Hand-over note: pool cleaner, after the visit to the distributor

The customer sells to owners of private and small hotel pools. They are tired of brushing by hand, and their present cleaners leave a dirty ring at the surface. They want a corded robotic pool cleaner that scrubs and vacuums floor, walls and waterline, with its power supply and a trolley that stores everything. Volume is 20,000 sets a year.

What it must do:
- Pump 17 m³/h against 6 kPa, and keep back dirt down to 0.1 mm.
- Hold 1 kg of wet debris. The owner empties it without tools and without turning it over.
- Travel at 12 m/min or more, climb walls, and work its way sideways along the waterline.
- Work to 5 m depth with 18 m of cable. The motors and electronics are to be IP68.
- Run on 24 V DC, 180 W, from a supply that takes 100 to 250 V mains.

Limits:
- Robot with cable: 12.5 kg at most. Complete set: 18 kg.
- Robot with its handle up: within 500 x 500 x 500 mm.
- Loaded trolley: through a 600 mm gate and under a 1,050 mm shelf.
- The trolley must stand safely with the robot off it, on paving that falls 5 degrees.
- People will lift the robot out still full of water, by the handle or by the cable. Allow 160 N for either.

It lives in chlorinated or salt water, and in full sun when parked.

Our shop has injection presses and a toolroom, sheet metal, machining, welding and assembly lines. Outside suppliers do extrusion, castings, rubber, foam, springs, cut textiles, circuit boards, motors and standard parts.

# The design

## What holds it to a wall

17 m³/h is 4.72 l/s. If it leaves upward through about 2,150 mm² of open grille, it does so at 2.2 m/s and pushes back with 4.72 x 2.2 = 10 N. Foam floats trim the robot to an estimated 4 N under water. The climbing surface therefore needs a friction of at least 4 / 10 = 0.4, so each roller gets a ring of PVA sponge.

The other load cases are 160 N on the handle or cable, 50 kPa on the dry housing at 5 m, and 10 kPa across a clogged filter.

## Where pump, filters and drive go

| Choice | Option | At the brief's limits | Result |
|---|---|---|---|
| Drive | Steer by the pump's jet | Rollers and brush still need a motor | Out |
| | A motor at each of four rollers | Five sealed shafts with the pump | Out |
| | One motor and track per side | Three sealed shafts, all rollers driven | Chosen |
| Filter | One cartridge beside the pump | 0.068 m² of window, 80 mm off centre | Out |
| | One each side of a central pump | 0.135 m², 0.035 m/s through the windows | Chosen |
| Motors | Three separate sealed cans | Three wet leads, six more glands | Out |
| | One dry box | One cable entry | Chosen |

Water enters two floor slots of 131 x 19 mm at 0.95 m/s. It passes soft non-return lips and 70 µm mesh, then the impeller. The cartridges lift out upward under two hinged lids. A rib under each lid closes the joint round its opening, so the pump draws from the floor. Where a pulley's hub enters the chassis, its bore alone would leave a gap of 0.4 mm, four times the dirt's size; an O-ring closes it.

## Tracks, rollers and a brush that runs backwards

Each gearmotor gives 2 N m at 68 rpm to a 14-tooth pulley. The track turns 18-tooth wheels on the rollers. Speed on the 86 mm rings is 68 x 14/18 x 0.27 m = 14.3 m/min.

A straight run from roller to pulley would wrap the pulley by only 54°, about two teeth. Two guide wheels press the track down beside it, which gives 155° and six teeth. They also press it onto a 27-tooth wheel that drives the middle brush through 42:14 gears. The brush turns at twice roller speed and against it, so its bristles cross the floor at about 34 m/min.

Torque per side: I allow 0.5 N m at the brush, which is 0.5 x 14/27 x 3 = 0.78 N m at the pulley. Half the weight under water adds 2 N x 0.043 m x 14/18 = 0.07 N m. That is 0.85 N m of the 2 N m available; the rest is for the brush's drag on the robot, the plain bearings and the bending of the track. A ball bearing carries the pulley's outer end, so the track's pull does not hang on the motor shaft alone.

The track is TPU, moulded 7 mm short and stretched on, with about 30 N of tension and no tensioner.

## Keeping three shafts dry

The box opens downward. Its lid squeezes a 3 mm gasket to 2.3 mm with 16 screws, and outside pressure pushes the lid further shut. Each motor's steel nose passes through the wall in an O-ring and is bolted to an outside plate through blind threads. No screw passes through the wall into the dry room, and the plate gives heat to the water.

The pump motor gives 0.25 N m at 2,800 rpm, or 73 W. The water needs 0.00472 x 6,000 = 28 W, so the impeller must reach 39 % efficiency.

Current limits are 2 x 1.64 + 4.1 = 7.4 A, against 180/24 = 7.5 A. Over 18 m, cores of 1.5 mm² would lose 3.1 V at that current; 2.5 mm² loses 1.9 V. The supply lead has a three-way plug and the pump a two-way one, so neither closes a circuit in the other's place. Leads have loops that let the box lid be laid open.

## A handle that steers

Foam in the handle's upper corners turns it upward under water. Each leg stands on its own slider, latched at either end of a 28° arc. With one slider at each end, the pivots are 91 mm out of line over 398 mm. The handle stands 13° askew and leads the robot sideways. The legs must then spring 10 mm apart, so the pivots are balls.

Lifting puts 80 N on each leg. The 8 mm pivot stem, bored 4.5 mm, sees 80 x 11 = 880 N mm, or about 20 MPa. The hollow grip sees about 7 MPa at mid-span.

The cable has its own path: a toothed clamp under the deck grips it, and slack below keeps the pull off the plug.

## A trolley that does not fall backwards

The supply stands in a tray behind the post. With the axle under the post it would overhang the wheels by some 70 mm. The axle therefore sits 9 mm in front of the supply's middle. Most of the empty trolley's weight lies near the axle, so on free wheels it could roll into the pool, mains supply and all. The wheels therefore hang 4 mm clear of the paving, and the trolley stands on the base's rim, which reaches to 9 mm in front of the axle. A fall of 5° then asks for a friction of tan 5° = 0.09; I reckon with 0.2 for PP on wet paving. Tipped back by about 13°, the trolley comes onto its wheels. Behind the axle the base rises, so it clears the ground.

## Materials and processes at 20,000 a year

| Pieces | Material | Process and what it asks |
|---|---|---|
| Deck, side covers, aprons, lids, grille, handle | ASA, for the sun | Injection moulded; 2.5 mm basic wall, 0.6° draft |
| Chassis | ABS | Injection moulded; four slides for the outside bosses |
| Motor box and lid, end brackets, filter panels | PP-GF30 | Injection moulded; panels onto their mesh |
| Pulleys, guide wheels, gears, track wheels, sliders, bearings | Acetal | Injection moulded; pulleys onto steel hexagons |
| Brush pinions, impeller | PA6-GF30 | Injection moulded |
| Tracks, bristle strips | TPU | Injection moulded; tracks as closed loops |
| Fin sleeves, inlet lips | TPE | Injection moulded |
| Roller cores, cartridge frames, caddy base, head, hanger, wheels | PP | Injection moulded |
| Post, brush cores | PVC | Extruded and cut; constant section |
| Motor plates | Stainless 316 | Stamped flat |
| Mesh, box gasket | Polyester, NBR | Die cut |
| Floats, climbing rings | Foam | Steam moulded; sliced from tube |

Gearmotors, pump motor, shaft seals, O-rings, bearings, connectors, supply and stainless screws are bought.

Long mouldings scatter. Each side cover is located by a round socket at the front. Its rear socket, 208 mm away, is a slot 1.5 mm longer than its width, and so is the rear screw hole.

## Building and emptying it

1. Close and pressure-test the motor box, then fit the impeller.
2. Fit middle brush, centre supports, handle slots and aprons to the chassis, then the motor unit.
3. Add rollers, gears, the hubs' O-rings and pulleys, stretch the tracks on, and close with brackets and side plates.
4. Plug in the cable; fit deck, cartridges, lids, side covers and handle.

The owner folds the handle away, opens the lids, lifts the cartridges out and unclips their panels. To change a worn brush bearing, service staff unscrew two caps, take the middle brush out and pull its pinion.

## Check against the brief

| Target | Verdict |
|---|---|
| 17 m³/h at 6 kPa | To be tested; needs 39 % impeller efficiency |
| Dirt to 0.1 mm | Not met as drawn: the mesh is 70 µm, but the panels' skirts and the inlet collars have 0.1 to 0.2 mm of play, as wide as the dirt. Each panel needs a soft lip round its edge that seals even when lifted, at the cost of a second moulding shot, and each collar a soft sealing ring; the shape and squeeze of both have yet to be worked out, and tried on moulded pieces. The hubs' O-rings must be tried there too: squeezed by only 0.07 mm, they let 0.1 mm dirt past once hub and boss stand 0.17 mm out of line |
| 1 kg wet debris | To be tested |
| Emptying without tools or turning over | Met |
| 12 m/min | Not met as drawn: 14.3 at rated motor speed, but on the floor jet and weight press with only 10 + 4 = 14 N, and once the brush carries half of that, its drag equals the rollers' grip at like friction and can stop it there too; the brush must turn with the travel, as below |
| Walls and waterline | Not met as drawn; needs friction of at least 0.4, and more to overcome the brush, which drags against the travel and takes load off the rollers: even at a friction of 0.8, 2.5 N on the brush leave only 0.8 x (10 - 2 x 2.5) = 4 N, just the weight. An intermediate gear, for which the two now in mesh must shrink, must turn the brush with the travel; its bristles then rub at only about 6 m/min, so scrubbing and climbing must both be tested. The teeth of all three gears have yet to be worked out, and a place for the new one: beside the pinion stand the brush cap and its screws. How well the askew handle leads the robot sideways isn't shown either, and must be tried with that gear fitted |
| 5 m, IP68 | To be tested |
| 18 m cable | Met: specified as 18 m of 2 x 2.5 mm² |
| 24 V, 180 W, 100 to 250 V mains | Met at the rated 5.9 A; at all limits the nominal 7.4 A leaves only 0.1 A, so the limiters' scatter must be worked out and their settings lowered until the worst case stays within 7.5 A |
| 12.5 kg and 18 kg | Met on estimate: 11 and 16.2 kg |
| Robot within 500 mm each way | Met: 426 long, 446 wide, about 450 high |
| 600 mm gate, 1,050 mm shelf | Met: about 500 over the coil, about 910 high |
| Stands on 5° without the robot | To be tested, for sliding and tipping: it stands on its rim with the wheels off the ground, needs a friction of 0.09, and is estimated to hold at 10° |
| 160 N on handle or cable | To be tested; pivot stem and grip see only 20 and 7 MPa, but slot guides, sliders' keepers and cable clamp have yet to be worked out |
| Chlorinated or salt water, full sun | Not shown: the caddy's PP and PVC need UV-stabilised grades, and its axle 316 in place of 304; acetal, PA6, TPU and seals must be aged in pool water |

Trade-offs, and what stays open:
- At rated torque the track pulls 2 / 0.021 = 95 N against 30 N of tension, so its slack run goes loose. At the 3.2 N m limit it pulls 152 N, and TPU loses tension with time. Each track therefore needs a sprung tensioner that serves both directions, to be sized before release; then tooth skipping must be tested.
- On a flat floor the robot rolls on rings and fins; the tracks grip only at steps and edges.
- A clogged mesh may lift a panel's edge by an estimated 2.5 mm. A 6 mm skirt stays over the frame, but only the soft lip named above will seal it.
- There is no stop button on the robot; the supply's switch cuts everything. A running track can catch the fingers of whoever lifts it out, so the board starts the tracks only once the pump draws water, and stops all motors when the pump draws air and its current falls under 2 A, about half the rated 3.9. Only the supply's switch starts them again. False stops at the waterline must be tested for, and so must the stop itself: lifted out full, the robot still feeds its pump for a moment, and the tracks run on. That hazard is not settled: a lift sensor that doesn't rely on the pump's current must stop them at once, or guards must keep fingers out.

The model that follows has none of these yet: the soft seals on panels and collars, the brush's intermediate gear, the tracks' tensioners, the lift sensor or guards, the current limiters' lower settings, and the caddy's UV-stabilised grades and 316 axle. I release it only with all of them, for the brief and safe lifting need them.

design.py (build123d, millimetres) builds the pieces and their assembly, and ends with product, the parts list, where each made piece names the folder of its shop programs. Its other words: bodies: what moves as one, the first standing still; joins: how the copies of a body hold; joints: a tree, each at 0 in the pose drawn; loops: pins that close a linkage; couples: gears, screws, belts and cables; cables: drawn only; order: each copy with the way it comes from, and how far; show: about six seconds of the product at work; bends: pressed aside as the other moves; limbs: a latch, tab or flap that bends as part of its piece; yearly: how many are made in a year; spec: the ratings, loads, sizes and flows of such a product; drives: what moves each axis; tools: tool points with their payload. Part 1 of 4:

FILE: design.py
"""The robot's pieces are sized from the underside of its tracks, with the front at -y; PARKED lifts them onto the caddy."""
import functools
import math
from bisect import bisect
from itertools import accumulate

from build123d import *


DRAFT = 0.6  # degrees, on every moulded wall
WALL = 2.5
SEAM = 0.3  # each side of a joint between covers
PILOT, CLEAR = 3.2, 4.5  # holes for the 4.2 self-tapping screws
SMALL_PILOT, SMALL_CLEAR = 2.2, 3.2  # and for the 2.9 ones
LEAD = 0.5  # the chamfer that leads a bore, a seat or a shaft's end in

# Skin. Level sections: height, half width, reach to the front, reach to the rear, fullness (2 is an ellipse).
BODY = [
    (4, 193, 176, 176, 26), (14, 193, 196, 196, 24), (27, 193, 206, 206, 22), (42, 193, 210, 210, 20),
    (56, 193, 208, 208, 17), (69, 192, 202, 203, 11), (81, 192, 194, 197, 6), (92, 192, 181, 188, 4.8),
    (105, 191, 170, 180, 4), (120, 191, 163, 174, 3.6), (138, 191, 160, 169, 3.3), (158, 190, 156, 165, 3.3),
    (178, 188, 148, 162, 3.3), (194, 185, 135, 155, 3.2), (206, 180, 122, 144, 3.1), (217, 168, 106, 128, 3),
    (227, 145, 86, 106, 2.9), (236, 108, 60, 80, 2.7), (242, 74, 36, 56, 2.4), (246, 42, 14, 36, 2.1), (247, 20, 2, 24, 2)]
WIDEST_Y = 12
FENDER_X = 204
CREASE = [(-215, 44), (-170, 63), (-120, 85), (-50, 107), (15, 121), (55, 124), (100, 112), (140, 88), (180, 60), (215, 44)]  # y, z
ARCH = [(-160, 12), (-105, 24), (-35, 41), (20, 51), (55, 50), (105, 35), (145, 19), (172, 12)]  # the side cover's lower edge
SEAM_X, RECESS_X = 103, 99.5  # between apron and side cover; the ends of the recess for a hinge
MOUTH_X, MOUTH_Z, MOUTH_RISE = 190, 83, 4  # the opening for the rollers, which rises over the tracks
WAIST_FRONT, WAIST_REAR = 136, 178  # where the deck meets the aprons
LID_PLAN = {True: [(176, -175), (176, -64, 90), (169, -28, 22), (100, -18, 300)], False: [(100, 41.5, 300), (164, 45, 14), (168, 92, 60), (168, 180)]}  # right halves, front and rear
LID_FACE = {True: [(105, 120), (106, 163, 18), (135, 175, 80), (173, 192, 34), (180, 270)], False: [(105, 160), (106, 187, 10), (140, 193, 80), (166, 204, 24), (175, 270)]}  # x, z
LID_GAP, LID_RIB = 3.7, (1.6, 3.2)  # the deck lies so far under the lids' outer face; a rib closes that gap, between these distances from a well
FRONT_HINGE, REAR_HINGE = (-149, 128), (150, 170)  # y, z
LID_OPEN, LID_STOP = 80, {True: 9, False: 8.5}  # an open lid lies on the sill of the recess, so far under its hinge
ROD_D, ROD_SEAT, ROD_ENTRY, KNUCKLE_X, LID_EDGE = 5, 4.92, 5.1, 96.3, 10.2
GRILLE_D, DUCT_D, GRILLE_Z = 76, 62, 245
CABLE_AT, CABLE_D = (54, 12), 13
BOOT_HOLE, BOOT_BEAD, BOOT_D, BOOT_TAIL, TAIL_D = 28, 29.5, 34, 29, 17  # the cable's plug passes the hole
CLAMP_Z, CLAMP_H, CLAMP_SCREW, CLAMP_SEAT = 235, 14, (11.5, -9), 7
DECK_SCREWS = [(s * 150, y) for s in (1, -1) for y in (-76, 96)]
CATCH_X, CATCH_Y, CATCH_Z, CATCH_HALF = 153, {True: -44, False: 66}, 195, 5  # the lids' snap tongues, front and rear
CATCH_EDGE, CATCH_DEPTH, CATCH_SWING = CATCH_X + 2, 1.4, {True: 25, False: 19}  # a barb reaches so far under the edge of its slot
SCOOP_X, SCOOP_Y, SCOOP_Z = 158, {True: (-62, -34), False: (58, 86)}, {True: 198, False: 203}  # where a finger gets under a lid
EYE_R, GUARD_BARS, GUIDE_RIBS_Y = 6.2, 16, (-14, 16, 44)
COVER_POSTS, POST_X = [(-104, 112), (104, 112)], (157, 165)  # y, z; where a cover's sockets and the chassis' posts overlap
COVER_SCREWS, LUG_Z, TAB_T = [(152, -113.5), (152, 113.5)], 137, 3  # driven from below, between track and tub
SOCKET_D, SOCKET_BORE, COVER_SLOT = 14, 10, 1.5  # the front post locates a cover; its rear socket and rear screw hole are so much longer along y
APRON_SCREW_X, APRON_SCREW_Z, APRON_SEAT = 70, {True: 110, False: 140}, 132
GRILLE_SEAT, DUCT_Z, BOOT_Z, GRILLE_SCREWS = 238, 207, 246.5, [(0, 34.5), (0, -34.5)]

# Handle and its arched slots
SLOT_CENTRE, SLOT_R = (23, -2), 188  # y, z
SLOT_REAR, SLOT_FRONT = 8, -20  # degrees from upright at the slider's two ends
SLOT_HALF = 11.5
SLOT_MIDDLE = (SLOT_REAR + SLOT_FRONT) / 2
GUIDE_BACK, GUIDE_FLOOR = 172.5, 175  # x
GUIDE_LEG_ANGLE, GUIDE_LEG_R, KEY_SLOT = 19, 150, (5, 2.9)  # the slider's key: half width, and half length in degrees
LATCH_X, LATCH_ANGLES, LATCH_TOP, LATCH_ARM, LATCH_SCREW = (178, 182), (7.5, 12.4), 180.2, (171.5, 173.8), (0, 168)  # a lug's foot and shoulder; radii
HANDLE_SIDE = [(-13, -17, 12), (13, -17, 12), (27, 165, 70), (67, 211, 20), (47, 258, 11), (-21, 228, 48), (-23, 120, 900)]  # y, z from the pivot
HANDLE_OUT = [(202, -24), (221, 50, 260), (221, 195, 260), (208, 243, 25), (180, 268)]  # x, z
HANDLE_IN = [(194, -30), (194, 8, 40), (205, 50, 200), (202, 168, 34), (90, 185, 800), (0, 187)]
LEG_X, PIVOT_D, BALL_R, BALL_X = HANDLE_IN[0][0], 8, 6.5, 199
PIVOT_FOOT, PIVOT_END, LEG_HOLE = 186, BALL_X + 1, 11.4  # the leg can skew by 15 degrees on its ball
WASHER_D, WASHER_BORE, WASHER_T, WASHER_SEAT, KEEPER_SCREWS = 17, 8.4, 8, LEG_X - 6, [(6.3, 0), (-6.3, 0)]  # the sponge washer is squeezed by a quarter
GRIP_HALF, GRIP_TOP, GRIP_BACK, HANDLE_ROUND = 69, 212, 24, 3
HANDLE_SCREW, HANDLE_SCREW_X = (2, 128), 203  # y, z; x
FLOAT_X, FLOAT_HALF = 136, 56
RETURN_X, RETURN_HALF, RETURN_T = (218, 84), 16, 3.8  # the cover's return across the back of the float: from root to tip, half width, thickness at the root

TUB_X, TUB_Y, TUB_Z, FLOOR_Z, FLOOR_T = 146, 118, 150, 14, 3
CHANNEL = [(-38, FLOOR_Z - 6), (38, FLOOR_Z - 6), (35, 52, 14), (-35, 52, 14)]  # y, z, round the middle brush
FILTER_Y, FILTER_Z, FILTER_TOP, FILTER_TAB, WELL_HALF = 80, 28, 180, 15, 32
INLET = (-10, 121, -9.5, 9.5)  # x and y from the middle of the front cartridge
DRAIN_AT, DRAIN_D, DRAIN_SEAT_R, DRAIN_RISE = [(-85, -79), (85, 79)], 66, 35, 6

# Running gear. Wheels and gears lie on their own Z, at the heights that they have along x on the right side.
ROLLER_Y, ROLLER_Z = 169, 35
TRACK_IN, TRACK_OUT = 161, 183
TRACK_MODULE, CLEAT = 3, 8  # the cleats reach so far outside the pitch line
TRACK_TEETH, TRACK_BAND, TOOTH_TIP = 100, (-1.5, 2), 5.2  # the band's faces, and the teeth's tips inside the pitch line
TRACK_SHORT = 1.2  # the track falls so far short of each roller and of the pulley: stretched on by 7 in 939, it pulls 30 N
WHEEL_TEETH, PULLEY_TEETH, IDLER_TEETH = 18, 14, 27
BRUSH_MODULE, BRUSH_GEAR_TEETH, PINION_TEETH = 1.5, 42, 14  # 18 / 27 x 42 / 14: the middle brush turns twice as fast as the rollers
BRUSH_Z, PULLEY_Z, PINION_W, GEAR_SHIFT = 21, 127, 7.3, 0.2
IDLER_Z = BRUSH_Z + BRUSH_MODULE * (BRUSH_GEAR_TEETH + PINION_TEETH) / 2
GUIDE_R, GUIDE_ANGLE = 21, 36  # each guide wheel holds the track on the spoked wheel, at this angle over its centre
GUIDE_REACH = TRACK_MODULE * IDLER_TEETH / 2 + CLEAT + GUIDE_R
GUIDE_Y, GUIDE_Z = GUIDE_REACH * math.cos(math.radians(GUIDE_ANGLE)), IDLER_Z + GUIDE_REACH * math.sin(math.radians(GUIDE_ANGLE))
GUIDE_BEARING_X, PULLEY_BEARING_X = 170, 177
HUB_FACE, HUB_GROOVE = 153, (17.8, 2.7)  # the pulley's hub enters the chassis through a 14 x 2 O-ring, which keeps dirt out
BEARING_SEAT, BEARING_PIN = 18.92, 10.1  # press fits of the 6800 bearings, 10 x 19 x 5
GEAR_WEB, PINION_WEB, WHEEL_RIM, WHEEL_END, WHEEL_BORE = 156, 147.5, 149, TRACK_OUT + 0.6, 38.4
GEAR_PLATE_X, BRACKET_X, SIDE_PLATE_X, BRACKET_FOOT = 184, 186.5, 189.5, 158
BRACKET_SCREWS_Y, PLATE_SCREWS_Y = (90, 104), (128, ROLLER_Y)
SIDE_FLOAT_AT, END_FLOAT_X, END_FLOAT_Y = (60, 40), 125, (136.5, 151)  # y, z; the end floats' half width and steps
FIN_R, FINS, SLEEVE_R = 44, 14, 26
FIN_ROWS, RING_X = [(17, 41.3), (42.3, 66.5), (67.5, 91.5), (122, 147)], (97, 121)
CORE_START, CORE_END, CORE_AF = 7, 147.5, 45
RING_R = (SLEEVE_R - 1, FIN_R - 1)
SUPPORT_SCREWS_Z, SUPPORT_SEAT = (58, 76), 128
BRUSH_ROWS, BRISTLES, BRUSH_CORE_R, BRUSH_X, BRUSH_HEX = 6, 11, 13, (3, 138.5), 11.4
BRISTLE_R = FIN_R - ROLLER_Z + BRUSH_Z  # the bristles reach as low as the fins
BRUSH_ROD_D, CAP_SCREW = 6, (153.5, 26)
BRUSH_JOURNAL, BRUSH_SEAT, BRUSH_KEY = 22, 27, 2.4

# Cartridges
FILTER_HALF, FILTER_FOOT, FILTER_HEAD = 130, 19.5, 15  # half width; half depth at the bottom and at the top
FILTER_HEIGHT = FILTER_TOP - FILTER_Z - WALL
FILTER_SECTION = [(-FILTER_FOOT, WALL), (FILTER_FOOT, WALL), (FILTER_HEAD, WALL + FILTER_HEIGHT), (-FILTER_HEAD, WALL + FILTER_HEIGHT)]
FILTER_LEAN = math.degrees(math.atan2(FILTER_FOOT - FILTER_HEAD, FILTER_HEIGHT))
PANEL_W, PANEL_H, PANEL_T, MESH_T = 2 * FILTER_HALF + 5, FILTER_HEIGHT + 2.2, 9, 0.5
SKIRT, SKIRT_PLAY, CLIP_LIFT = 6, 0.1, 2.4  # a panel laps so far over the frame's ends and top, and the clips lie on it
CLIP_X, BASE_SCREW_X, KEY_HALF = 78, 135, (11.5, 8)  # the key is wider at the inlet's end
FOOT_X, SPIGOT_H = 128, 4
CLIP_SOCKET, CLIP_DEPTH = (3.2, 2.8), 10
VALVE_T, VALVE_PEGS, VALVE_HALF = 1, [(x, 16) for x in (-60, 0, 60)], (INLET[1] - INLET[0]) / 2 + 5
VALVE_FACE = [(26, WALL - VALVE_T), (INLET[3] + 2, WALL - VALVE_T), (INLET[3] + 2, 10), (0, 34), (0, 44)]  # y, z: foot, ridge, slope and lip
VALVES = [Pos((INLET[0] + INLET[1]) / 2, 0) * Rot(0, 0, turn) for turn in (0, 180)]

# Motor unit
BOX_X, BOX_Y, BOX_Z, BOX_WALL, BOX_STEP, BOX_TOP, TOWER_X = 130, 38, 68, 3.2, 162, 188, 37
FLANGE_X, FLANGE_Y, FLANGE_T, BOX_LID_T = 141, 46.5, 4, 3.2
MOUNT_Z, LID_RIB_Z = 62.5, 59  # the underside of the lid at its groove, and of its ribs
BOX_SCREWS = [(x, s * 42.3) for s in (1, -1) for x in range(-120, 121, 40)]
END_SCREWS = [(s * 135.5, 0) for s in (1, -1)]
LID_SCREWS = BOX_SCREWS + END_SCREWS
MOUNTS = [(sx * 135.5, sy * 30) for sx in (1, -1) for sy in (1, -1)]
NOSE_D, NOSE_BOSS, NOSE_GROOVE, PLATE_T, PLATE_HOLE = 38, 47, (41.1, 2.7), 2, 16  # a motor's metal nose passes through the wall, in a 38 x 2 O-ring
MOTOR_BOLTS = [(15, 0), (0, 15), (-15, 0), (0, -15)]
LUG_R, LUG_W = 21.2, 5  # four lugs on a boss hold the motor's plate against turning
SOCKET_AT, PLUG_TURN, PLUG_OUTLET = (56, 21, BOX_STEP), 30, (20, 21)
MOTOR_FACE, PUMP_FACE, MOTOR_NOSE, PUMP_NOSE, SEAL_W = 124, BOX_TOP - BOX_WALL, 135, 193, 7
BOARD_SIZE, BOARD_Z, BOARD_HOLES = (120, 56), 75, [(x, s * 23) for x in (-55, 0, 55) for s in (1, -1)]
BOARD_PLUGS = {"supply": (24, 20), "right": (46, 0), "left": (-46, 0), "pump": (-22, 20)}
GASKET_W, GASKET_T, GASKET_GROOVE, SLIDE_HALF = 3.2, 3, 2.3, 25
O_RING_GROOVE = (15.8, 1.15)  # for a 12 x 1.5 ring
HEX_AF, HEX_X = 7, (129, 160)
BLADES, BLADE_Z, BLADE_RISE, BLADE_TWIST, IMPELLER_R, IMPELLER_TOP = 3, 210, 16, 90, DUCT_D / 2 - 1.5, 229

# Caddy, from the floor
LIFT = 88  # the runners on which the tracks stand
BASE_PLAN = [(57, -135, 10), (57, -198, 16), (199, -198, 30), (199, 200, 24), (182, 222, 24), (182, 355, 24)]
BASE_TOP, BASE_WALL = 76, 3
HUMP = [(180.7, 0), (177, 200, 100), (130, 280, 110), (0, 306, 300)]  # x, z
HUMP_Y, HUB_X = (237, 372), 179.9
AXLE_AT, AXLE_D, WHEEL_R, WHEEL_X = (345, 84), 12, 80, (190, 221)  # axle and rim reach under the supply, so that the empty caddy stands on a slope of 10 degrees; the wheels hang 4 clear until it is tipped
POST = [(33, 252, 4), (47.5, 266, 4), (47.5, 308, 6)]  # right half, in plan
POST_Z, POST_PORTS, POST_SCREWS = (170, 613), [(s * 40.5, 288) for s in (1, -1)], [(s * 22.5, 585) for s in (1, -1)]
HEAD_FRONT, HEAD_BACK, COLUMN_TOP = 266, POST[2][1], 784
HEAD = [(0, 704), (150, 717, 60), (186, 748, 30), (182, 800, 80), (150, 903, 36), (0, 913, 900)]  # x, z
HEAD_WINDOW = [(158, 795, 14), (130, 876, 16), (0, 883, 900)]
GRIP_BAND = (128, 896)  # half width and height of the dimples on the grip
HANGER_FRONT, HANGER_HALF, HANGER_ARM, HANGER_TOP, HANGER_LIP = 108, 136, 98, 776, 821
HANGER_BOLTS = [(s * x, 757) for s in (1, -1) for x in (108, 125)]
HOLDER_Z, HOLDER_RIM, HOLDER_SCREWS = 455, 36, [(s * 36, 500) for s in (1, -1)]
SUPPLY_SIZE, SUPPLY_Y = (248, 76, 140), 354

COIL_Z, COIL_Y, COIL_PITCH = 650, 152, 14
COIL_LAYERS = [(174, 156, 1.15, 3), (189, 172, 1.12, 3), (204, 190, 1.08, 3), (218, 208, 1.04, 2), (232, 224, 1.01, 2)]  # half width, half height, bulge over the hanger, turns
BAND_SIZE, BAND_R, BAND_ANGLE = (71, 2 * COIL_PITCH + CABLE_D + 1), 197, 67
CABLE_PLUG_AT = (-128, 196, 833)

# ---------------------------------------------------------------- features
SIDE, FRONT = Plane.YZ, Plane.XZ  # sketch planes facing +x and -y
SLOPE = math.tan(math.radians(DRAFT))


def polar(r, degrees, about=(0, 0)):
    return about[0] + r * math.cos(math.radians(degrees)), about[1] + r * math.sin(math.radians(degrees))


def rect(u0, u1, v0, v1, r=0):
    return [(u0, v0, r), (u1, v0, r), (u1, v1, r), (u0, v1, r)]


def both_sides(corners):
    """The corners of a right half, followed by their mirror image."""
    return list(corners) + [(-c[0], *c[1:]) for c in reversed(corners) if c[0]]


def oblong(d, longer, at, turn=0):
    """The outline of a round that is drawn out along u, or at that angle to it, to be drawn at any inset."""
    def wire(inset):
        one, other = ([polar(d / 2 - inset, way + a, polar(longer / 2, way, at)) for a in (-90, 0, 90)] for way in (turn, turn + 180))
        return Wire([Edge.make_three_point_arc(*one), Edge.make_line(one[2], other[0]), Edge.make_three_point_arc(*other), Edge.make_line(other[2], one[0])])
    return wire


def outline(corners, inset=0):
    """A closed wire through corners (u, v) or (u, v, radius), moved inward by inset."""
    if callable(corners):
        return corners(inset)
    points = [Vector(*c[:2]) for c in corners]
    hand = math.copysign(1, sum(a.cross(b).Z for a, b in zip(points, points[1:] + points[:1])))
    bends = []
    for k, corner in enumerate(corners):
        come, go = (points[k] - points[k - 1]).normalized(), (points[(k + 1) % len(points)] - points[k]).normalized()
        turn = math.atan2(come.cross(go).Z, come.dot(go))
        at = points[k] + Vector(0, 0, hand).cross(come + go) * (inset / (1 + come.dot(go)))
        r = max(corner[2] - inset * hand * math.copysign(1, turn), 0.2) if corner[2:] and corner[2] else 0
        leg = r * math.tan(abs(turn) / 2)
        bends.append((at - come * leg, at + (go - come).normalized() * r * (1 / math.cos(turn / 2) - 1) if r else None, at + go * leg))
    edges = []
    for (start, middle, end), following in zip(bends, bends[1:] + bends[:1]):
        if middle is not None:
            edges.append(Edge.make_three_point_arc(start, middle, end))
        edges.append(Edge.make_line(end, following[0]))
    return Wire(edges)


def prism(corners, h0, h1, on=Plane.XY, draft=DRAFT, inset=0):
    """The outline carried from height h0 to h1 over a plane, narrowing by the draft as it goes."""
    ends = ((h0, inset), (h1, inset + abs(h1 - h0) * math.tan(math.radians(draft))))
    return Solid.make_loft([outline(corners, i).moved(on.offset(h).location) for h, i in ends], ruled=True)


def peg(d, h0, h1, at=(0, 0), on=Plane.XY, draft=DRAFT):
    """A round of diameter d at height h0, narrowing by the draft toward h1."""
    foot, length = Plane(on.from_local_coords((*at, h0)), x_dir=on.x_dir, z_dir=on.z_dir * math.copysign(1, h1 - h0)), abs(h1 - h0)
    return Solid.make_cone(d / 2, d / 2 - length * math.tan(math.radians(draft)), length, foot) if draft else Solid.make_cylinder(d / 2, length, foot)


def turned(corners):
    """A section (radius, z) revolved about Z."""
    return Solid.revolve(Face(outline(corners).moved(FRONT.location)), 360, Axis.Z)


def pad(*sizes, **more):
    add(prism(*sizes, **more))


def pocket(*sizes, **more):
    add(prism(*sizes, **more), mode=Mode.SUBTRACT)


def bosses(d, h0, h1, places=((0, 0),), **more):
    add([peg(d, h0, h1, at, **more) for at in places])


def holes(d, h0, h1, places=((0, 0),), on=Plane.XY, draft=0):
    add([peg(d, h0, h1, at, on, draft) for at in places], mode=Mode.SUBTRACT)


def cut(*tools):
    add(list(tools), mode=Mode.SUBTRACT)


def funnel(d, h, way, at=(0, 0), on=Plane.XY, size=LEAD):
    """The lead-in of a bore that opens at height h, upward (way 1) or downward."""
    return peg(d + 2 * size, h, h - way * 1.5 * size, at, on, 45)


def pin(d, h0, h1, at=(0, 0), on=Plane.XY, draft=DRAFT, size=LEAD):
    """A peg whose end at h1 is chamfered."""
    round_ = peg(d, h0, h1, at, on, draft)
    return round_.chamfer(size, None, round_.faces().sort_by(Axis(on.origin, on.z_dir))[-(h1 > h0)].edges())


def keep(tool):
    add(tool, mode=Mode.INTERSECT)


def polygon(across_flats, sides, turn=0):
    return [polar(across_flats / 2 / math.cos(math.pi / sides), turn + (k + 0.5) * 360 / sides) for k in range(sides)]


def ring(d_out, d_in, h0, h1, draft=DRAFT):
    """A round wall that thins by the draft on both sides from h0 to h1."""
    return peg(d_out, h0, h1, draft=draft) - peg(d_in, h0, h1, draft=-draft)


def spokes(count, r0, r1, h0, h1, thick=1.8):
    with PolarLocations(0, count):
        pad(rect(r0, r1, -thick / 2, thick / 2), h0, h1)


def pair(shape):
    """A feature on the right and its mirror image on the left."""
    return [shape, shape.mirror(SIDE)]


# ---------------------------------------------------------------- skin
def faired(rows, t):
    """The row at place t of a table, on the cubic B-spline that its rows guide."""
    rows = [[2 * a - b for a, b in zip(rows[0], rows[1])], *rows, [2 * a - b for a, b in zip(rows[-1], rows[-2])]]
    k = min(int(t), len(rows) - 4)
    u = t - k
    weights = ((1 - u) ** 3, 3 * u ** 3 - 6 * u * u + 4, -3 * u ** 3 + 3 * u * u + 3 * u + 1, u ** 3)
    return [sum(w * v for w, v in zip(weights, column)) / 6 for column in zip(*rows[k:k + 4])]


def height_on(curve, y):
    """z of a faired curve (y, z) at y."""
    low, high = 0, len(curve) - 1
    for _ in range(16):
        middle = (low + high) / 2
        low, high = (middle, high) if faired(curve, middle)[0] < y else (low, middle)
    return faired(curve, low)[1]


def ease(u):
    u = min(max(u, 0), 1)
    return u * u * (3 - 2 * u)


@functools.cache
def level(t, count, fender):
    """Points round the right half of the section at place t of BODY, from the front to the rear, closer together in the corners."""
    z, half, front, rear, full = faired(BODY, t)
    fine = []
    for k in range(361):
        c, s = polar(1, k / 2 - 90)
        r = (abs(c) ** full + abs(s) ** full) ** (-1 / full)
        fine.append(Vector(half * r * c, WIDEST_Y + r * s * (rear - WIDEST_Y if s > 0 else front + WIDEST_Y), z))
    steps = [b - a for a, b in zip(fine, fine[1:])]
    run = [0, *accumulate(b.length + fender * 25 * a.normalized().cross(b.normalized()).length for a, b in zip(steps[:1] + steps, steps))]
    points = []
    for k in range(count + 1):
        s = run[-1] * k / count
        i = min(bisect(run, s), 360) - 1
        p = fine[i] + steps[i] * ((s - run[i]) / (run[i + 1] - run[i]))
        swell = 0
        if fender:  # it swells out under the crease, and curls in again at the arch
            swell = (FENDER_X - half - 0.07 * max(z - 40, 0)) * ease((height_on(CREASE, p.Y) + 20 - z) / 24) * (0.25 + 0.75 * ease((z - height_on(ARCH, p.Y) + 5) / 20))
        points.append(Vector(p.X + swell * (p.X / half) ** 4, p.Y, z))
    return points


def skin(places, count, fender, depth):
    """The solid inside the skin at a depth, lofted through the sections at those places of BODY."""
    grid = [level(t, count, fender) for t in places]
    wires = []
    for i, row in enumerate(grid):
        ring = []
        for j, p in enumerate(row):
            along = row[j + 1] - row[j - 1] if 0 < j < count else Vector(-1 if j else 1, 0, 0)
            up = grid[min(i + 1, len(grid) - 1)][j] - grid[max(i - 1, 0)][j]
            ring.append(p - along.cross(up).normalized() * depth)
        if i in (0, len(grid) - 1):
            ring = [Vector(p.X, p.Y, sum(q.Z for q in ring) / len(ring)) for p in ring]
        if fender:
            wires.append(Wire([Edge.make_spline(ring, parameters=list(range(count + 1))), Edge.make_line(ring[-1], ring[0])]))
        else:
            ring += [Vector(-p.X, p.Y, p.Z) for p in ring[-2:0:-1]]
            wires.append(Wire([Edge.make_spline(ring, periodic=True, parameters=list(range(2 * count + 1)))]))
    return Solid.make_loft(wires)


@functools.cache
def dome(depth=0):
    """Deck and lids."""
    return skin(range(9, len(BODY)), 18, False, depth)


@functools.cache
def flank(depth=0):
    """The right side cover, with its fender."""
    return skin([k * 2 / 3 for k in range(22)], 52, True, depth)


@functools.cache
def nose(depth=0):
    """The aprons."""
    return skin([5 + k * 2 / 3 for k in range(13)], 18, False, depth)


def slot_point(degrees, r=SLOT_R):
    return polar(r, 90 - degrees, SLOT_CENTRE)


def slot_outline(half, start=SLOT_FRONT, end=SLOT_REAR):
    """The outline (y, z) of an arched slot with round ends, to be drawn at any inset."""
    def wire(inset):
        h = half - inset
        tip = lambda degrees, way: polar(h, way - degrees, slot_point(degrees))
        inner, outer = ([slot_point(a, r) for a in (start, (start + end) / 2, end)] for r in (SLOT_R - h, SLOT_R + h))
        return Wire([Edge.make_three_point_arc(*arc) for arc in (inner, (inner[2], tip(end, 0), outer[2]), outer[::-1], (outer[0], tip(start, 180), inner[0]))])
    return wire


def waist(lift):
    """Corners (y, z) of the seam between the grey covers and the blue deck, from the rear to the front."""
    return [(y, z + lift, r) for y, z, r in [(230, WAIST_REAR, 0), (125, WAIST_REAR, 200), (15, 193, 150), (-68, 171, 150), (-136, WAIST_FRONT, 66), (-230, WAIST_FRONT, 0)]]


def above_waist(lift=SEAM):
    return prism(waist(lift) + [(-230, 300), (230, 300)], -240, 240, SIDE, 0)


def lid_prism(front, grow=0):
    """All that lies within a lid's outline, seen from above and from its end; it widens upward."""
    return prism(both_sides(LID_PLAN[front]), 260, 110, inset=-grow - 0.6) & prism(both_sides(LID_FACE[front]), -200, 200, FRONT, 0, -grow)


def mouth():
    """The opening for the rollers, right through the body."""
    return prism(both_sides([(MOUTH_X + 1, -10), (MOUTH_X, MOUTH_Z + MOUTH_RISE - 1, 24), (TUB_X + 8, MOUTH_Z + MOUTH_RISE, 12), (TUB_X, MOUTH_Z, 12), (0, MOUTH_Z + 1.5)]), -240, 240, FRONT, 0)


# ---------------------------------------------------------------- covers
def slot_notch():
    """The opening in side cover and deck that the slot guide fills."""
    return prism(slot_outline(SLOT_HALF + WALL + SEAM), GUIDE_BACK - 0.2, 210, SIDE, -DRAFT)


def cover_sockets():
    """They go over the chassis' posts: the front one is round, and the rear one is a slot that holds only the height."""
    (front, rear), start = COVER_POSTS, POST_X[0]
    slot = lambda d, end, draft: prism(oblong(d, COVER_SLOT, rear), start, end, SIDE, draft)
    return [peg(SOCKET_D, start, 210, front, SIDE, -DRAFT) - peg(SOCKET_BORE, start, 210, front, SIDE) - funnel(SOCKET_BORE, start, -1, front, SIDE),
            slot(SOCKET_D, 210, -DRAFT) - slot(SOCKET_BORE, 210, DRAFT) - slot(SOCKET_BORE + 2 * LEAD, start + 1.5 * LEAD, 45)]


def tab_holes(z0, z1):
    """For the right cover's screws: round at the front, a slot at the rear."""
    front, rear = COVER_SCREWS
    return [peg(CLEAR, z0, z1, front, draft=0), prism(oblong(CLEAR, COVER_SLOT, rear, 90), z0, z1, draft=0)]


@functools.cache
def make_right_cover():
    edge = waist(-SEAM) + [(-230, ARCH[0][1]), *((y, z, 80) for y, z in ARCH), (230, ARCH[-1][1])]
    rod_stops = [prism(rect(y + way * 12, y - way * 3, z - 0.8, z + 0.8), SEAM_X, 140, SIDE, -DRAFT) for way, y, z in map(hinge_of, (True, False))]
    tabs = [prism(rect(y - 6, y + 6, LUG_Z - TAB_T, LUG_Z), x - 5, 210, SIDE, -DRAFT) - tab_holes(LUG_Z - 5, LUG_Z + 2) for x, y in COVER_SCREWS]
    with BuildPart() as cover:
        add(flank())
        keep(prism(edge, SEAM_X + SEAM, 210, SIDE) - mouth() - slot_notch())
        cut(flank(WALL) - [*cover_sockets(), *tabs, *rod_stops])
    return cover.part


def make_left_cover():
    with BuildPart() as cover:
        add(make_right_cover().mirror(SIDE))
    return cover.part


def hinge_of(front):
    """The way to that end of the robot along y, and the lid's hinge there."""
    return (-1, *FRONT_HINGE) if front else (1, *REAR_HINGE)


def hinge_recess(front, grow=0, top=60):
    way, y, z = hinge_of(front)
    return prism(rect(-RECESS_X, RECESS_X, z - LID_STOP[front], z + top, 1), -y + way * (9 + grow), -way * 220, FRONT, -DRAFT, -grow)


def apron_outline(front):
    way = hinge_of(front)[0]
    return prism(rect(-SEAM_X, SEAM_X, MOUTH_Z - 1, (WAIST_FRONT if front else WAIST_REAR) - SEAM), -way * APRON_SEAT, -way * 215, FRONT)


def screw_tubes(start, end, places, on):
    """Bosses that stand on the inside of a cover, with their pilot holes."""
    return [peg(8.4, start, end, at, on, -DRAFT) - peg(PILOT + 0.25, start, end, at, on) for at in places]


def rod_bores(front):
    """The hinge rod slides in through the right bore, and is pressed into the left one."""
    at = hinge_of(front)[1:]
    return peg(ROD_ENTRY, RECESS_X - 1, SEAM_X + 1, at, SIDE, 0), peg(ROD_SEAT, 1 - RECESS_X, -SEAM_X - 1, at, SIDE, 0)


def apron(front):
    """The panel between the side covers, with the recess and the bores for the lid's hinge rod."""
    way, y, z = hinge_of(front)
    trough = prism(rect(-SEAM_X + 0.7, SEAM_X - 0.7, z - LID_STOP[front] - WALL, z + 20), -y - way * 20, -y + way * 11.5, FRONT)
    with BuildPart() as panel:
        add(nose())
        keep(apron_outline(front))
        cut(nose(WALL) - trough - screw_tubes(-way * APRON_SEAT, -way * 200, apron_screws(front), FRONT))
        cut(hinge_recess(front))
        cut(*rod_bores(front))
    return panel.part


def make_front_apron():
    return apron(True)


def make_rear_apron():
    return apron(False)


def rod(d, length):
    """A drawn rod, chamfered at both ends."""
    with BuildPart() as stock:
        Cylinder(d / 2, length)
        chamfer(stock.edges().filter_by(GeomType.CIRCLE), LEAD)
    return stock.part


def make_hinge_rod():
    return rod(ROD_D, 2 * SEAM_X)


def catch_slot(front):
    """The opening in the deck for a lid's right tongue, which swings in from the hinge's side."""
    way, y = hinge_of(front)[0], CATCH_Y[front]
    return rect(CATCH_X - 5, CATCH_EDGE, *sorted((y - way * 7, y + way * CATCH_SWING[front])), 1)


def well(way):
    """The plan of the opening for a cartridge."""
    return rect(-141, 141, way * FILTER_Y - WELL_HALF, way * FILTER_Y + WELL_HALF, 8)


def deck_inside(depth):
    """All that lies deeper than depth under the deck's face, which steps down under the lids."""
    scoops = [scoop for front in (True, False) for scoop in pair(prism(rect(SCOOP_X, 200, *SCOOP_Y[front], 7), SCOOP_Z[front] - depth, 250, draft=-DRAFT, inset=-depth))]
    return dome(depth) - [lid_prism(front, depth) - dome(LID_GAP + depth) for front in (True, False)] - scoops


def guide_ribs():
    """They lie on top of the right slot guide and behind it, and lead the handle's pull into the deck."""
    foot = lambda y: SLOT_CENTRE[1] + math.sqrt((SLOT_R + SLOT_HALF - 1.5) ** 2 - (y - SLOT_CENTRE[0]) ** 2)
    return [prism(rect(TUB_X - 0.7, 200, y - 0.6, y + 0.6), foot(y), 250, draft=-DRAFT) for y in GUIDE_RIBS_Y]


def guard_bars():
    """They close the gap between duct and motor box to a finger, and straighten the flow."""
    bar = prism(rect(DUCT_D / 2 + 0.6, GRILLE_D / 2 - 0.5, -1.15, 1.15), GRILLE_SEAT - 1.5, BOX_TOP + 3)
    return [Rot(0, 0, 360 * (k + 0.5) / GUARD_BARS) * bar for k in range(GUARD_BARS)]


@functools.cache
def make_deck():
    """The blue top: a skirt that stands on the chassis, the duct round the impeller, and the wells under the lids."""
    hanging = [prism(rect(-TUB_X, TUB_X, -TUB_Y, TUB_Y, 8), TUB_Z, 250, draft=-DRAFT) - prism(rect(-TUB_X, TUB_X, -TUB_Y, TUB_Y, 8), TUB_Z, 250, inset=1.5),
               peg(DUCT_D + 4, DUCT_Z, GRILLE_SEAT - WALL, draft=-DRAFT), peg(GRILLE_D + 5, GRILLE_SEAT - WALL, 250, draft=-DRAFT), peg(BOOT_D - 1, CLAMP_Z, 250, CABLE_AT, draft=-DRAFT),
               *(peg(12.4, TUB_Z, 250, at, draft=-DRAFT) for at in DECK_SCREWS), *(peg(6, GRILLE_SEAT, GRILLE_SEAT - 11, at) for at in GRILLE_SCREWS),
               *(frame for front in (True, False) for frame in pair(prism(catch_slot(front), CATCH_Z, 250, draft=-DRAFT, inset=-2))),
               *(rib for right in guide_ribs() for rib in pair(right)), *guard_bars()]
    hanging = hanging[0].fuse(*hanging[1:])
    with BuildPart() as deck:
        add(deck_inside(0))
        cut(deck_inside(WALL) - hanging)
        cut(prism(rect(-220, 220, -200, 200), 100, 200, draft=0) - above_waist() - hanging, *pair(slot_notch()))
        for way in (1, -1):  # the wells for the cartridges, and room for the lids' knuckles
            pocket(well(way), TUB_Z, 260, draft=-DRAFT)
            pocket(rect(-99, 99, *sorted((way * (TUB_Y + 3), way * 190)), 3), 120, 260, draft=-DRAFT)
        cut(*(slot for front in (True, False) for slot in pair(prism(catch_slot(front), CATCH_Z, 260, draft=-DRAFT))))
        holes(8.8, TUB_Z + WALL, 260, DECK_SCREWS, draft=-DRAFT)
        holes(CLEAR, TUB_Z, 160, DECK_SCREWS)
        holes(GRILLE_D + 0.4, GRILLE_SEAT, 260, draft=-DRAFT)
        holes(DUCT_D + 0.6, DUCT_Z, GRILLE_SEAT, draft=DRAFT)
        holes(SMALL_PILOT, GRILLE_SEAT, GRILLE_SEAT - 9, GRILLE_SCREWS, draft=DRAFT)
        add(peg(BOOT_D - 0.4, BOOT_Z - 8, BOOT_Z, CABLE_AT) - dome(WALL / 2))  # the collar, between bend relief and cable clamp
        holes(BOOT_HOLE, BOOT_Z, CLAMP_Z, [CABLE_AT])
        holes(BOOT_BEAD + 0.2, BOOT_Z - WALL, CLAMP_Z, [CABLE_AT], draft=-DRAFT)
    return deck.part


def lid_outline(front):
    """The room that a lid is cut from."""
    return lid_prism(front, -2 * SEAM) - peg(GRILLE_D + 3, 260, 200, draft=-DRAFT) - prism(rect(-220, 220, -200, 200), 100, hinge_of(front)[2] + LID_EDGE, draft=0)


def lid(front):
    """A shell of the dome, with two knuckles on the hinge rod, two tongues that snap under the deck, ribs that hold the cartridge down,
    and a rib that lies on the deck all round the well, where the pump's suction draws it tight."""
    way, y, z = hinge_of(front)
    root, tip = (CATCH_Y[front] + s * way * CATCH_HALF for s in (1, -1))
    knuckle = prism(rect(KNUCKLE_X, KNUCKLE_X + 2.6, y - EYE_R + 0.4, y + EYE_R - 0.4), z - EYE_R, 240, draft=-DRAFT) & prism(rect(y - EYE_R - 0.8, y + EYE_R + 0.8, z - EYE_R, 250, EYE_R), 80, 110, SIDE, 0)
    tongue = prism([(CATCH_X - 0.8, root), (CATCH_X + 0.85, root), (CATCH_X + 0.7, tip), (CATCH_X - 0.8, tip)], CATCH_Z - 6.5, 240, draft=-DRAFT)
    barb = [(CATCH_X, CATCH_Z - 6.3), (CATCH_X + 0.6, CATCH_Z - 6.3), (CATCH_EDGE + CATCH_DEPTH, CATCH_Z - 2), (CATCH_EDGE + CATCH_DEPTH, CATCH_Z - 1.5),
            (CATCH_X + 0.6, CATCH_Z + 1.3), (CATCH_X, CATCH_Z + 1.3)]  # it leads in at 33 degrees, and lets go at 45 when a finger lifts the lid with about 25 N
    tab, middle = FILTER_TOP + FILTER_TAB + 0.3, way * FILTER_Y
    ribs = prism(rect(-12, 12, middle - 0.55, middle + 0.55), tab, 250, draft=-DRAFT) + [prism(rect(x - 0.55, x + 0.55, middle - 6, middle + 6), tab, 250, draft=-DRAFT) for x in (-9, 0, 9)]
    seal = (prism(well(way), 170, 250, draft=0, inset=-LID_RIB[1]) - prism(well(way), 170, 250, draft=0, inset=-LID_RIB[0])) & dome(WALL / 2)
    inside = dome(WALL / 2) + prism(rect(-110, 110, -200, 200), 100, z + LID_EDGE + 0.4, draft=0)
    with BuildPart() as shell:
        add(dome())
        keep(lid_outline(front))
        cut(dome(WALL))
        add([knuckle & inside for knuckle in pair(knuckle)] + [hanging & dome(WALL / 2) for hanging in (*pair(tongue), ribs)])
        add(seal - dome(LID_GAP - 0.08))
        add(pair(prism(barb, -root + way, -tip - way, FRONT)))
        holes(ROD_D + 0.3, -101, 101, [(y, z)], SIDE)
    return shell.part


def make_front_lid():
    return lid(True)


def make_rear_lid():
    return lid(False)


def make_grille():
    """It guards the pump's outlet."""
    height, bore, edge = GRILLE_Z - GRILLE_SEAT, DUCT_D / 2, GRILLE_D / 2
    with BuildPart() as grille:
        add(turned([(bore, 0), (edge, 0), (edge - 0.25, height, 1), (edge - 3.2, height, 1), (bore + 0.2, 2.5)]))
        add([ring(44, 40.2, 0, height - 1.5, 2), ring(23, 19.2, 0, height - 1, 2), ring(8, 3, 0, height - 1, 2)])
        with Locations(Rot(0, 0, 15)):
            spokes(12, 3, bore + 3, 0, height - 2, 1.6)
        with PolarLocations(0, 2, 90):
            pocket(rect(bore - 2, edge + 2, -3, 3), 2.5, height, draft=-DRAFT)
        holes(SMALL_CLEAR, 0, 2.5, GRILLE_SCREWS)
    return grille.part


def make_bend_relief():
    """The ribbed rubber sleeve that comes on the cable. Its groove snaps into the deck's hole, and its beaded tail lies in the cable clamp."""
    ribs = [corner for k in range(5) for r, z in [(11.5 - 0.5 * k, 8 + 6.5 * k)] for corner in ((r - 2, z), (r, z + 0.8), (r, z + 4), (r - 2.3, z + 4.8))]
    tail, neck, flange, bead = TAIL_D / 2, BOOT_HOLE / 2, BOOT_D / 2, CLAMP_Z - CLAMP_H - BOOT_Z
    with BuildPart() as sleeve:
        add(turned([(CABLE_D / 2, -BOOT_TAIL), (tail + 1, -BOOT_TAIL), (tail + 2, bead), (tail, bead), (tail, -8), (neck - 1.5, -6.5), (BOOT_BEAD / 2, -WALL - 0.5), (BOOT_BEAD / 2, -WALL), (neck, -WALL), (neck, 0), (flange, 0), (flange, 2.5, 1.5), (12, 4.5), (11.5, 7),
                    *ribs, (9, 40), (9, 46, 1), (CABLE_D / 2, 46)]))
    return sleeve.part


def make_cable_clamp():
    """One of two like halves. Screwed shut, their three ribs bite through the sleeve into the cable, and their flange takes its pull to the deck."""
    bore, (x, z) = TAIL_D / 2, CLAMP_SCREW
    teeth = [corner for k in range(3) for at in [-3 - 4 * k] for corner in ((bore, at + 1.2), (bore - 0.9, at + 0.3), (bore - 0.9, at - 0.3), (bore, at - 1.2))]
    with BuildPart() as clamp:
        pad(rect(-x - 3, x + 3, -CLAMP_H, 0, 1), 0, -2.5, FRONT)
        add(peg(2 * bore + 4.6, -CLAMP_H, 0, draft=0) & prism(rect(-20, 20, -CLAMP_H + 0.1, -0.1), 0, -20, FRONT))
        pad(rect(-10, 10, -3, 0), 0, -BOOT_D / 2 - 1, FRONT)
        pad([(bore + 1, -CLAMP_H + 2), (BOOT_D / 2, -2.5), (bore + 1, -2.5)], -1, 1, SIDE, 0)
        bosses(6, 0, -CLAMP_SEAT, [(x, z)], on=FRONT)
        bosses(6, 0, -10, [(-x, z)], on=FRONT)
        cut(turned([(0, 0), (bore, 0), *teeth, (bore, -CLAMP_H), (0, -CLAMP_H)]))
        holes(SMALL_CLEAR, 0, -CLAMP_SEAT, [(x, z)], FRONT)
        holes(SMALL_PILOT + 0.1, 0, -10, [(-x, z)], FRONT, DRAFT)
    return clamp.part


# ---------------------------------------------------------------- handle
def guide_point(degrees, r=SLOT_R):
    """A place on the slot guide, which is drawn with the middle of its slot upright over its origin."""
    return polar(r, 90 - degrees)


def sector(r0, r1, a0, a1, about=(0, 0)):
    """The outline of a band between two radii and two angles from upright, to be drawn at any inset."""
    def wire(inset):
        inner, outer = ([polar(r, 90 - a, about) for a in (a0 + math.degrees(inset / r), (a0 + a1) / 2, a1 - math.degrees(inset / r))] for r in (r0 + inset, r1 - inset))
        return Wire([Edge.make_three_point_arc(*inner), Edge.make_line(inner[2], outer[2]), Edge.make_three_point_arc(*outer[::-1]), Edge.make_line(outer[0], inner[0])])
    return wire


def latch_windows():
    wall = SLOT_R - SLOT_HALF
    return pair(prism(sector(wall - WALL - 0.5, wall + 0.5, LATCH_ANGLES[0] - 0.5, LATCH_ANGLES[1] + 0.9), GUIDE_BACK, LATCH_X[1] + 0.4))

def make_slot_guide():
    """The arched slot, on two legs that are screwed to the chassis behind the cover. The latch's lugs stand through two windows in its lower wall."""
    reach = SLOT_REAR - SLOT_MIDDLE
    centred = lambda half: lambda inset: slot_outline(half, -reach, reach)(inset).moved(Pos(-SLOT_CENTRE[0], -SLOT_CENTRE[1]))
    legs = [guide_point(s * GUIDE_LEG_ANGLE, GUIDE_LEG_R) for s in (1, -1)]
    u, v = legs[0]
    half, length = KEY_SLOT
    with BuildPart() as guide:
        pad(centred(SLOT_HALF + WALL), GUIDE_BACK, 192)
        keep(turned([(160, GUIDE_BACK), (210, GUIDE_BACK), (210, 182), (160, 192.5)]))  # its face leans with the skin
        pad(both_sides([(30, 161, 8), (u - 8, v - 8, 6), (u + 7, v - 8, 6), (u + 7, 180)]), GUIDE_BACK, GUIDE_FLOOR, draft=0)
        pocket(centred(SLOT_HALF), GUIDE_FLOOR, 195, draft=-DRAFT)
        pocket(sector(SLOT_R - half, SLOT_R + half, -reach - length - 0.05, reach + length + 0.05), GUIDE_BACK, GUIDE_FLOOR, draft=0)
        cut(*latch_windows())
        holes(CLEAR, GUIDE_BACK, GUIDE_FLOOR, legs)
        holes(SMALL_CLEAR, GUIDE_BACK, GUIDE_FLOOR, [LATCH_SCREW])
    return guide.part


def make_slot_latch():
    """Two sprung lugs. The slider rides over a lug's ramp and is locked behind its square shoulder, at that end of the slot, until a finger presses the lug down."""
    (foot, shoulder), (inner, outer) = LATCH_ANGLES, LATCH_ARM
    lug = [guide_point(foot, inner + 0.8), guide_point(foot, SLOT_R - SLOT_HALF), (*guide_point(shoulder - 1, LATCH_TOP), 1), (*guide_point(shoulder, LATCH_TOP), 0.4), guide_point(shoulder, inner + 0.2)]
    with BuildPart() as latch:
        pad(sector(inner, outer, -shoulder, shoulder), *LATCH_X)
        add(pair(prism(lug, *LATCH_X)))
        pad(rect(-5, 5, LATCH_SCREW[1] - 3.6, outer + 0.15, 1), *LATCH_X)
        bosses(6.4, LATCH_X[0], GUIDE_FLOOR, [LATCH_SCREW])
        holes(SMALL_PILOT, GUIDE_FLOOR, LATCH_X[1], [LATCH_SCREW])
    return latch.part


def make_slider():
    """It carries the handle's pivot. Its long arched key keeps it from turning in the slot, and the latch's lug stands against its foot."""
    face, back, rim = PIVOT_FOOT, GUIDE_BACK - 0.3, WASHER_SEAT + 2.5
    half, length = KEY_SLOT
    with BuildPart() as slider:
        add([peg(2 * SLOT_HALF - 0.4, face - WALL, end) for end in (GUIDE_FLOOR + 0.2, face)])
        holes(18, GUIDE_FLOOR, face - WALL, draft=DRAFT)
        cut(*pair(prism(rect(4, 14, -14, -7), GUIDE_FLOOR, face - WALL)))  # room for the lugs
        bosses(WASHER_D + 2.6, face, rim)
        holes(WASHER_D + 0.2, WASHER_SEAT, rim)
        holes(PIVOT_D + 0.1, PIVOT_FOOT, WASHER_SEAT, draft=-DRAFT)
        pad(sector(SLOT_R - half, SLOT_R + half, -length, length, (0, -SLOT_R)), face - WALL, back, inset=0.05)
        holes(SMALL_PILOT + 0.1, back, face - WALL, KEEPER_SCREWS, draft=DRAFT)
        holes(PILOT + 0.2, PIVOT_FOOT, back, draft=DRAFT)
    return slider.part


def make_pivot_bush():
    """The leg swings on its ball, and skews on it when."""
    with BuildPart() as bush:
        with Locations((0, 0, BALL_X)):
            Sphere(BALL_R, rotation=(0, 0, 90))
        keep(peg(3 * BALL_R, PIVOT_FOOT, BALL_X, draft=0))
        bosses(2 * BALL_R, BALL_X, PIVOT_END)
        add(pin(PIVOT_D + 0.1, BALL_X - 3, PIVOT_FOOT, size=0.3))
        holes(CLEAR, PIVOT_FOOT, PIVOT_END, draft=-DRAFT)
    return bush.part


def make_slider_keeper():
    """It holds the slider from behind."""
    face = GUIDE_BACK - 0.3
    with BuildPart() as keeper:
        with BuildSketch(Plane.XY.offset(face)):
            RectangleRounded(24, 16, 5)
        extrude(amount=-3)
        holes(SMALL_CLEAR, face - 3, face, KEEPER_SCREWS)
    return keeper.part


def make_friction_washer():
    """Sponge rubber, which keeps the leg on its ball. The two steady the upright handle with 0.2 N m; under water the floats turn it with 1.6."""
    with BuildPart() as washer:
        with BuildSketch():
            Circle(WASHER_D / 2)
            Circle(WASHER_BORE / 2, mode=Mode.SUBTRACT)
        extrude(amount=WASHER_T)
    return washer.part


def handle_body(inset=0):
    """The right half of the handle's side profile, which narrows toward the middle."""
    return prism(HANDLE_SIDE, 230, 0, SIDE, inset=inset - 0.5)


def handle_width(grow=0):
    return prism(both_sides([(HANDLE_OUT[0][0] - 4, -40), *HANDLE_OUT]), -90, 90, FRONT, 0, -grow)


def handle_openings(grow=0):
    """The window between the legs, and the dip that leaves the grip."""
    window = prism(both_sides(HANDLE_IN), 30, -90, FRONT, -DRAFT, 0.3 - grow)
    dip = prism(both_sides([(GRIP_HALF + 10, 275), (GRIP_HALF, GRIP_TOP + 1, 12), (0, GRIP_TOP)]), 30, -90, FRONT, -DRAFT, -grow)
    behind = prism(both_sides([(GRIP_HALF + 3, 95), (GRIP_HALF + 1, GRIP_BACK + 1, 10), (0, GRIP_BACK)]), 170, 240, draft=0, inset=-grow)
    return window, dip, behind


def back_strip(depth, grow=0):
    """A dovetail that runs along the back of the right float, and narrows toward the middle."""
    low, high = (Vector(*corner[:2]) for corner in HANDLE_SIDE[3:5])
    place = Plane((low + high) / 2, x_dir=low - high, z_dir=(0, 0, 1)).location
    section = both_sides([(RETURN_HALF + grow + depth / 3, -depth), (RETURN_HALF + grow - 1, 3)])
    return prism(lambda inset: outline(section, inset).moved(place), RETURN_X[0], RETURN_X[1] - grow, SIDE)


def handle_room():
    """The hollow of the right half, open to the side."""
    return handle_body(WALL) - handle_openings(WALL)


def handle_half():
    """The solid right half, with the edges of window and dip rounded."""
    with BuildPart() as half:
        add(handle_body())
        cut(*handle_openings())
        fillet([edge for edge in new_edges(handle_body(), *handle_openings(), combined=half.part) if edge.center().X > 1 and handle_body().shell().distance_to(edge @ 0.5) < 0.01], HANDLE_ROUND)
    return half.part


def leg_openings():
    """In the right leg: the socket for the ball, the hole for the cover's screw, the notch that drains the tip, and the slot for the cover's return."""
    socket = Pos(BALL_X, 0, 0) * Rot(0, 90, 0) * Solid.make_sphere(BALL_R + 0.1, angle1=-90, angle2=0)
    return [socket + peg(2 * BALL_R + 0.2, BALL_X, PIVOT_END + 1, on=SIDE, draft=0) + peg(LEG_HOLE, LEG_X - 1, BALL_X, on=SIDE, draft=0),
            peg(SMALL_CLEAR, 200, 210, HANDLE_SCREW, SIDE, 0), prism(rect(-3.5, 3.5, -21, -13), 210, BALL_X, SIDE), back_strip(2 * RETURN_T, SEAM)]


@functools.cache
def make_handle():
    """One moulding, cored from both sides; the hollows take the floats and are shut by the blue covers."""
    with BuildPart() as handle:
        add(pair(handle_half()))
        cut(*pair(handle_room() - peg(2 * BALL_R + 4.6, LEG_X, PIVOT_END, on=SIDE)))
        keep(handle_width())
        cut(*(s for opening in leg_openings() for s in pair(opening)))
    return handle.part


@functools.cache
def make_right_handle_cover():
    """It shuts the side of the leg, and its return slides into the dovetail across the back of the float."""
    with BuildPart() as cover:
        pad(HANDLE_SIDE, 180, 230, SIDE, inset=0.4)
        keep(handle_width(2.2) - handle_width())
        lip = prism(HANDLE_SIDE, 230, 180, SIDE, inset=WALL - 0.3) - prism(HANDLE_SIDE, 180, 230, SIDE, inset=WALL + 1.6)
        add(lip & (handle_width(1) - handle_width(-3)) & prism(rect(-50, 90, 20, 238), 230, 180, SIDE))
        add(back_strip(RETURN_T) & handle_body() & handle_width(0.6))
        bosses(7, 221.5, HANDLE_SCREW_X + 2.8, [HANDLE_SCREW], on=SIDE)
        holes(SMALL_PILOT + 0.1, HANDLE_SCREW_X, 220, [HANDLE_SCREW], SIDE, DRAFT)
    return cover.part


def make_left_handle_cover():
    with BuildPart() as cover:
        add(make_right_handle_cover().mirror(SIDE))
    return cover.part


def make_handle_float():
    with BuildPart() as block:
        pad(HANDLE_SIDE, -FLOAT_HALF, FLOAT_HALF, SIDE, 0, WALL - 0.5 + SLOPE * (230 - FLOAT_X))  # it wedges in the hollow's taper
        keep(prism(rect(-70, 70, -50, 90), 190, 270, draft=0))
    return block.part


# ---------------------------------------------------------------- chassis
def tub_room(floor=FLOOR_Z + FLOOR_T):
    return prism(rect(-TUB_X, TUB_X, -TUB_Y, TUB_Y, 8), TUB_Z, floor, inset=2.1)


def channel(grow=0):
    return prism(CHANNEL, -150, 150, SIDE, 0, -grow) & prism(rect(-143 - grow, 143 + grow, -60, 60), FLOOR_Z - 6, 70)


def drain_seats(grow=0):
    """The two dishes in the floor on which the drain discs lie."""
    return [Pos(*at, FLOOR_Z + grow) * turned([(0, -grow - 1), (DRAIN_SEAT_R, -grow - 1), (DRAIN_SEAT_R, 0), (6, DRAIN_RISE), (0, DRAIN_RISE)]) for at in DRAIN_AT]


def inlets():
    """The plans of the two suction slots."""
    x0, x1, y0, y1 = INLET
    return [rect(x0, x1, y0 - FILTER_Y, y1 - FILTER_Y, 1), rect(-x1, -x0, y0 + FILTER_Y, y1 + FILTER_Y, 1)]


def guide_legs():
    return [slot_point(SLOT_MIDDLE + s * GUIDE_LEG_ANGLE, GUIDE_LEG_R) for s in (1, -1)]


def chassis_side():
    """What stands on the right wall, the holes through it, and the upright holes beside it."""
    wall = TUB_X - 1
    guides, floats = [(s * GUIDE_Y, GUIDE_Z) for s in (1, -1)], [(s * SIDE_FLOAT_AT[0], SIDE_FLOAT_AT[1]) for s in (1, -1)]
    feet, caps = [(s * y, ROLLER_Z) for s in (1, -1) for y in BRACKET_SCREWS_Y], [(CAP_SCREW[0], s * CAP_SCREW[1]) for s in (1, -1)]
    lug = lambda x, y, z0, z1, root=wall: prism([(root, y - 4.3), (x + 4, y - 4, 3.9), (x + 4, y + 4, 3.9), (root, y + 4.3)], z0, z1, draft=0) & prism(rect(y - 9, y + 9, z0, z1), root, 160, SIDE)
    solid = [prism(rect(-108.5, 108.5, FLOOR_Z, FLOOR_Z + FLOOR_T), wall, TRACK_IN - 1.5, SIDE), peg(21, wall, HUB_FACE, (0, PULLEY_Z), SIDE), pin(12.4, wall, SIDE_PLATE_X, (0, IDLER_Z), SIDE),
             *(peg(10.6, wall, GUIDE_BEARING_X, at, SIDE) for at in guides), *(pin(10.05, GUIDE_BEARING_X, GUIDE_BEARING_X + 4.9, at, SIDE) for at in guides),
             *(prism(rect(y - a, y + a, z - b, z + b), wall, end, SIDE) for y, z in guides  # prongs: the short ones seat the bearing, the long ones keep the wheel on it
               for reach, half, end in ((6.5, 1.1, GUIDE_BEARING_X), (14, 1.2, GUIDE_BEARING_X - WALL - 0.6)) for a, b in ((reach, half), (half, reach))),
             *(peg(9, wall, BRACKET_FOOT, at, SIDE) for at in feet), *(pin(10, wall, POST_X[1], at, SIDE) for at in COVER_POSTS),
             *(peg(10, wall, 166, at, SIDE) for at in floats), *(peg(9.2, wall, GUIDE_BACK, at, SIDE) for at in guide_legs()),
             *(lug(x, y, TUB_Z - 13, TUB_Z) for x, y in DECK_SCREWS[:2]), *(lug(x, y, FLOOR_Z + 1, 28) for x, y in caps),
             *(lug(x, y, LUG_Z - 0.08, TUB_Z, TUB_X - 7.5) - tub_room() for x, y in COVER_SCREWS)]
    through = [peg(14.6, 142, HUB_FACE, (0, PULLEY_Z), SIDE, -DRAFT), peg(HUB_GROOVE[0], HUB_FACE - HUB_GROOVE[1], HUB_FACE, (0, PULLEY_Z), SIDE, 0), peg(7.4, SIDE_PLATE_X, TUB_X, (0, IDLER_Z), SIDE), *(peg(5.6, POST_X[1], TUB_X, at, SIDE) for at in COVER_POSTS),
               *(peg(PILOT + 0.2, GUIDE_BEARING_X + 5, TUB_X, at, SIDE) for at in guides), *(peg(PILOT, BRACKET_FOOT, TUB_X - 1, at, SIDE) for at in feet),
               *(peg(6, 166, TUB_X, at, SIDE) for at in floats), *(peg(PILOT + 0.2, GUIDE_BACK, TUB_X, at, SIDE) for at in guide_legs())]
    arch = prism(rect(140, 165, -16.5, 16.5), FLOOR_Z - 6, BRUSH_Z, draft=1)
    seat = peg(BRUSH_SEAT, 140, 147, (0, BRUSH_Z), SIDE, 0) & prism(rect(130, 150, -20, 20), BRUSH_Z - 1, 40, draft=0)
    keyway = prism(rect(140, 147, -BRUSH_KEY / 2 - 0.15, BRUSH_KEY / 2 + 0.15), BRUSH_Z + 10, BRUSH_Z + BRUSH_SEAT / 2 + 2)
    upright = [arch, seat, keyway, *(peg(PILOT + 0.1, TUB_Z, LUG_Z - 1, at) for at in COVER_SCREWS), *(peg(4, TUB_Z, LUG_Z + 2, (TUB_X + 0.3, y + math.copysign(0.3, y))) for x, y in COVER_SCREWS),
               *(peg(PILOT, TUB_Z, TUB_Z - 12, at) for at in DECK_SCREWS[:2]), *(peg(PILOT, FLOOR_Z, 25.4, (x - back, y)) for x, y in caps for back in (0, 5.8))]
    return solid, through, upright


def apron_screws(front):
    return [(s * APRON_SCREW_X, APRON_SCREW_Z[front]) for s in (1, -1)]


def apron_holes(front):
    way = 1 if front else -1
    return [peg(CLEAR, way * (TUB_Y - 4), way * APRON_SEAT, at, FRONT, -DRAFT) for at in apron_screws(front)]
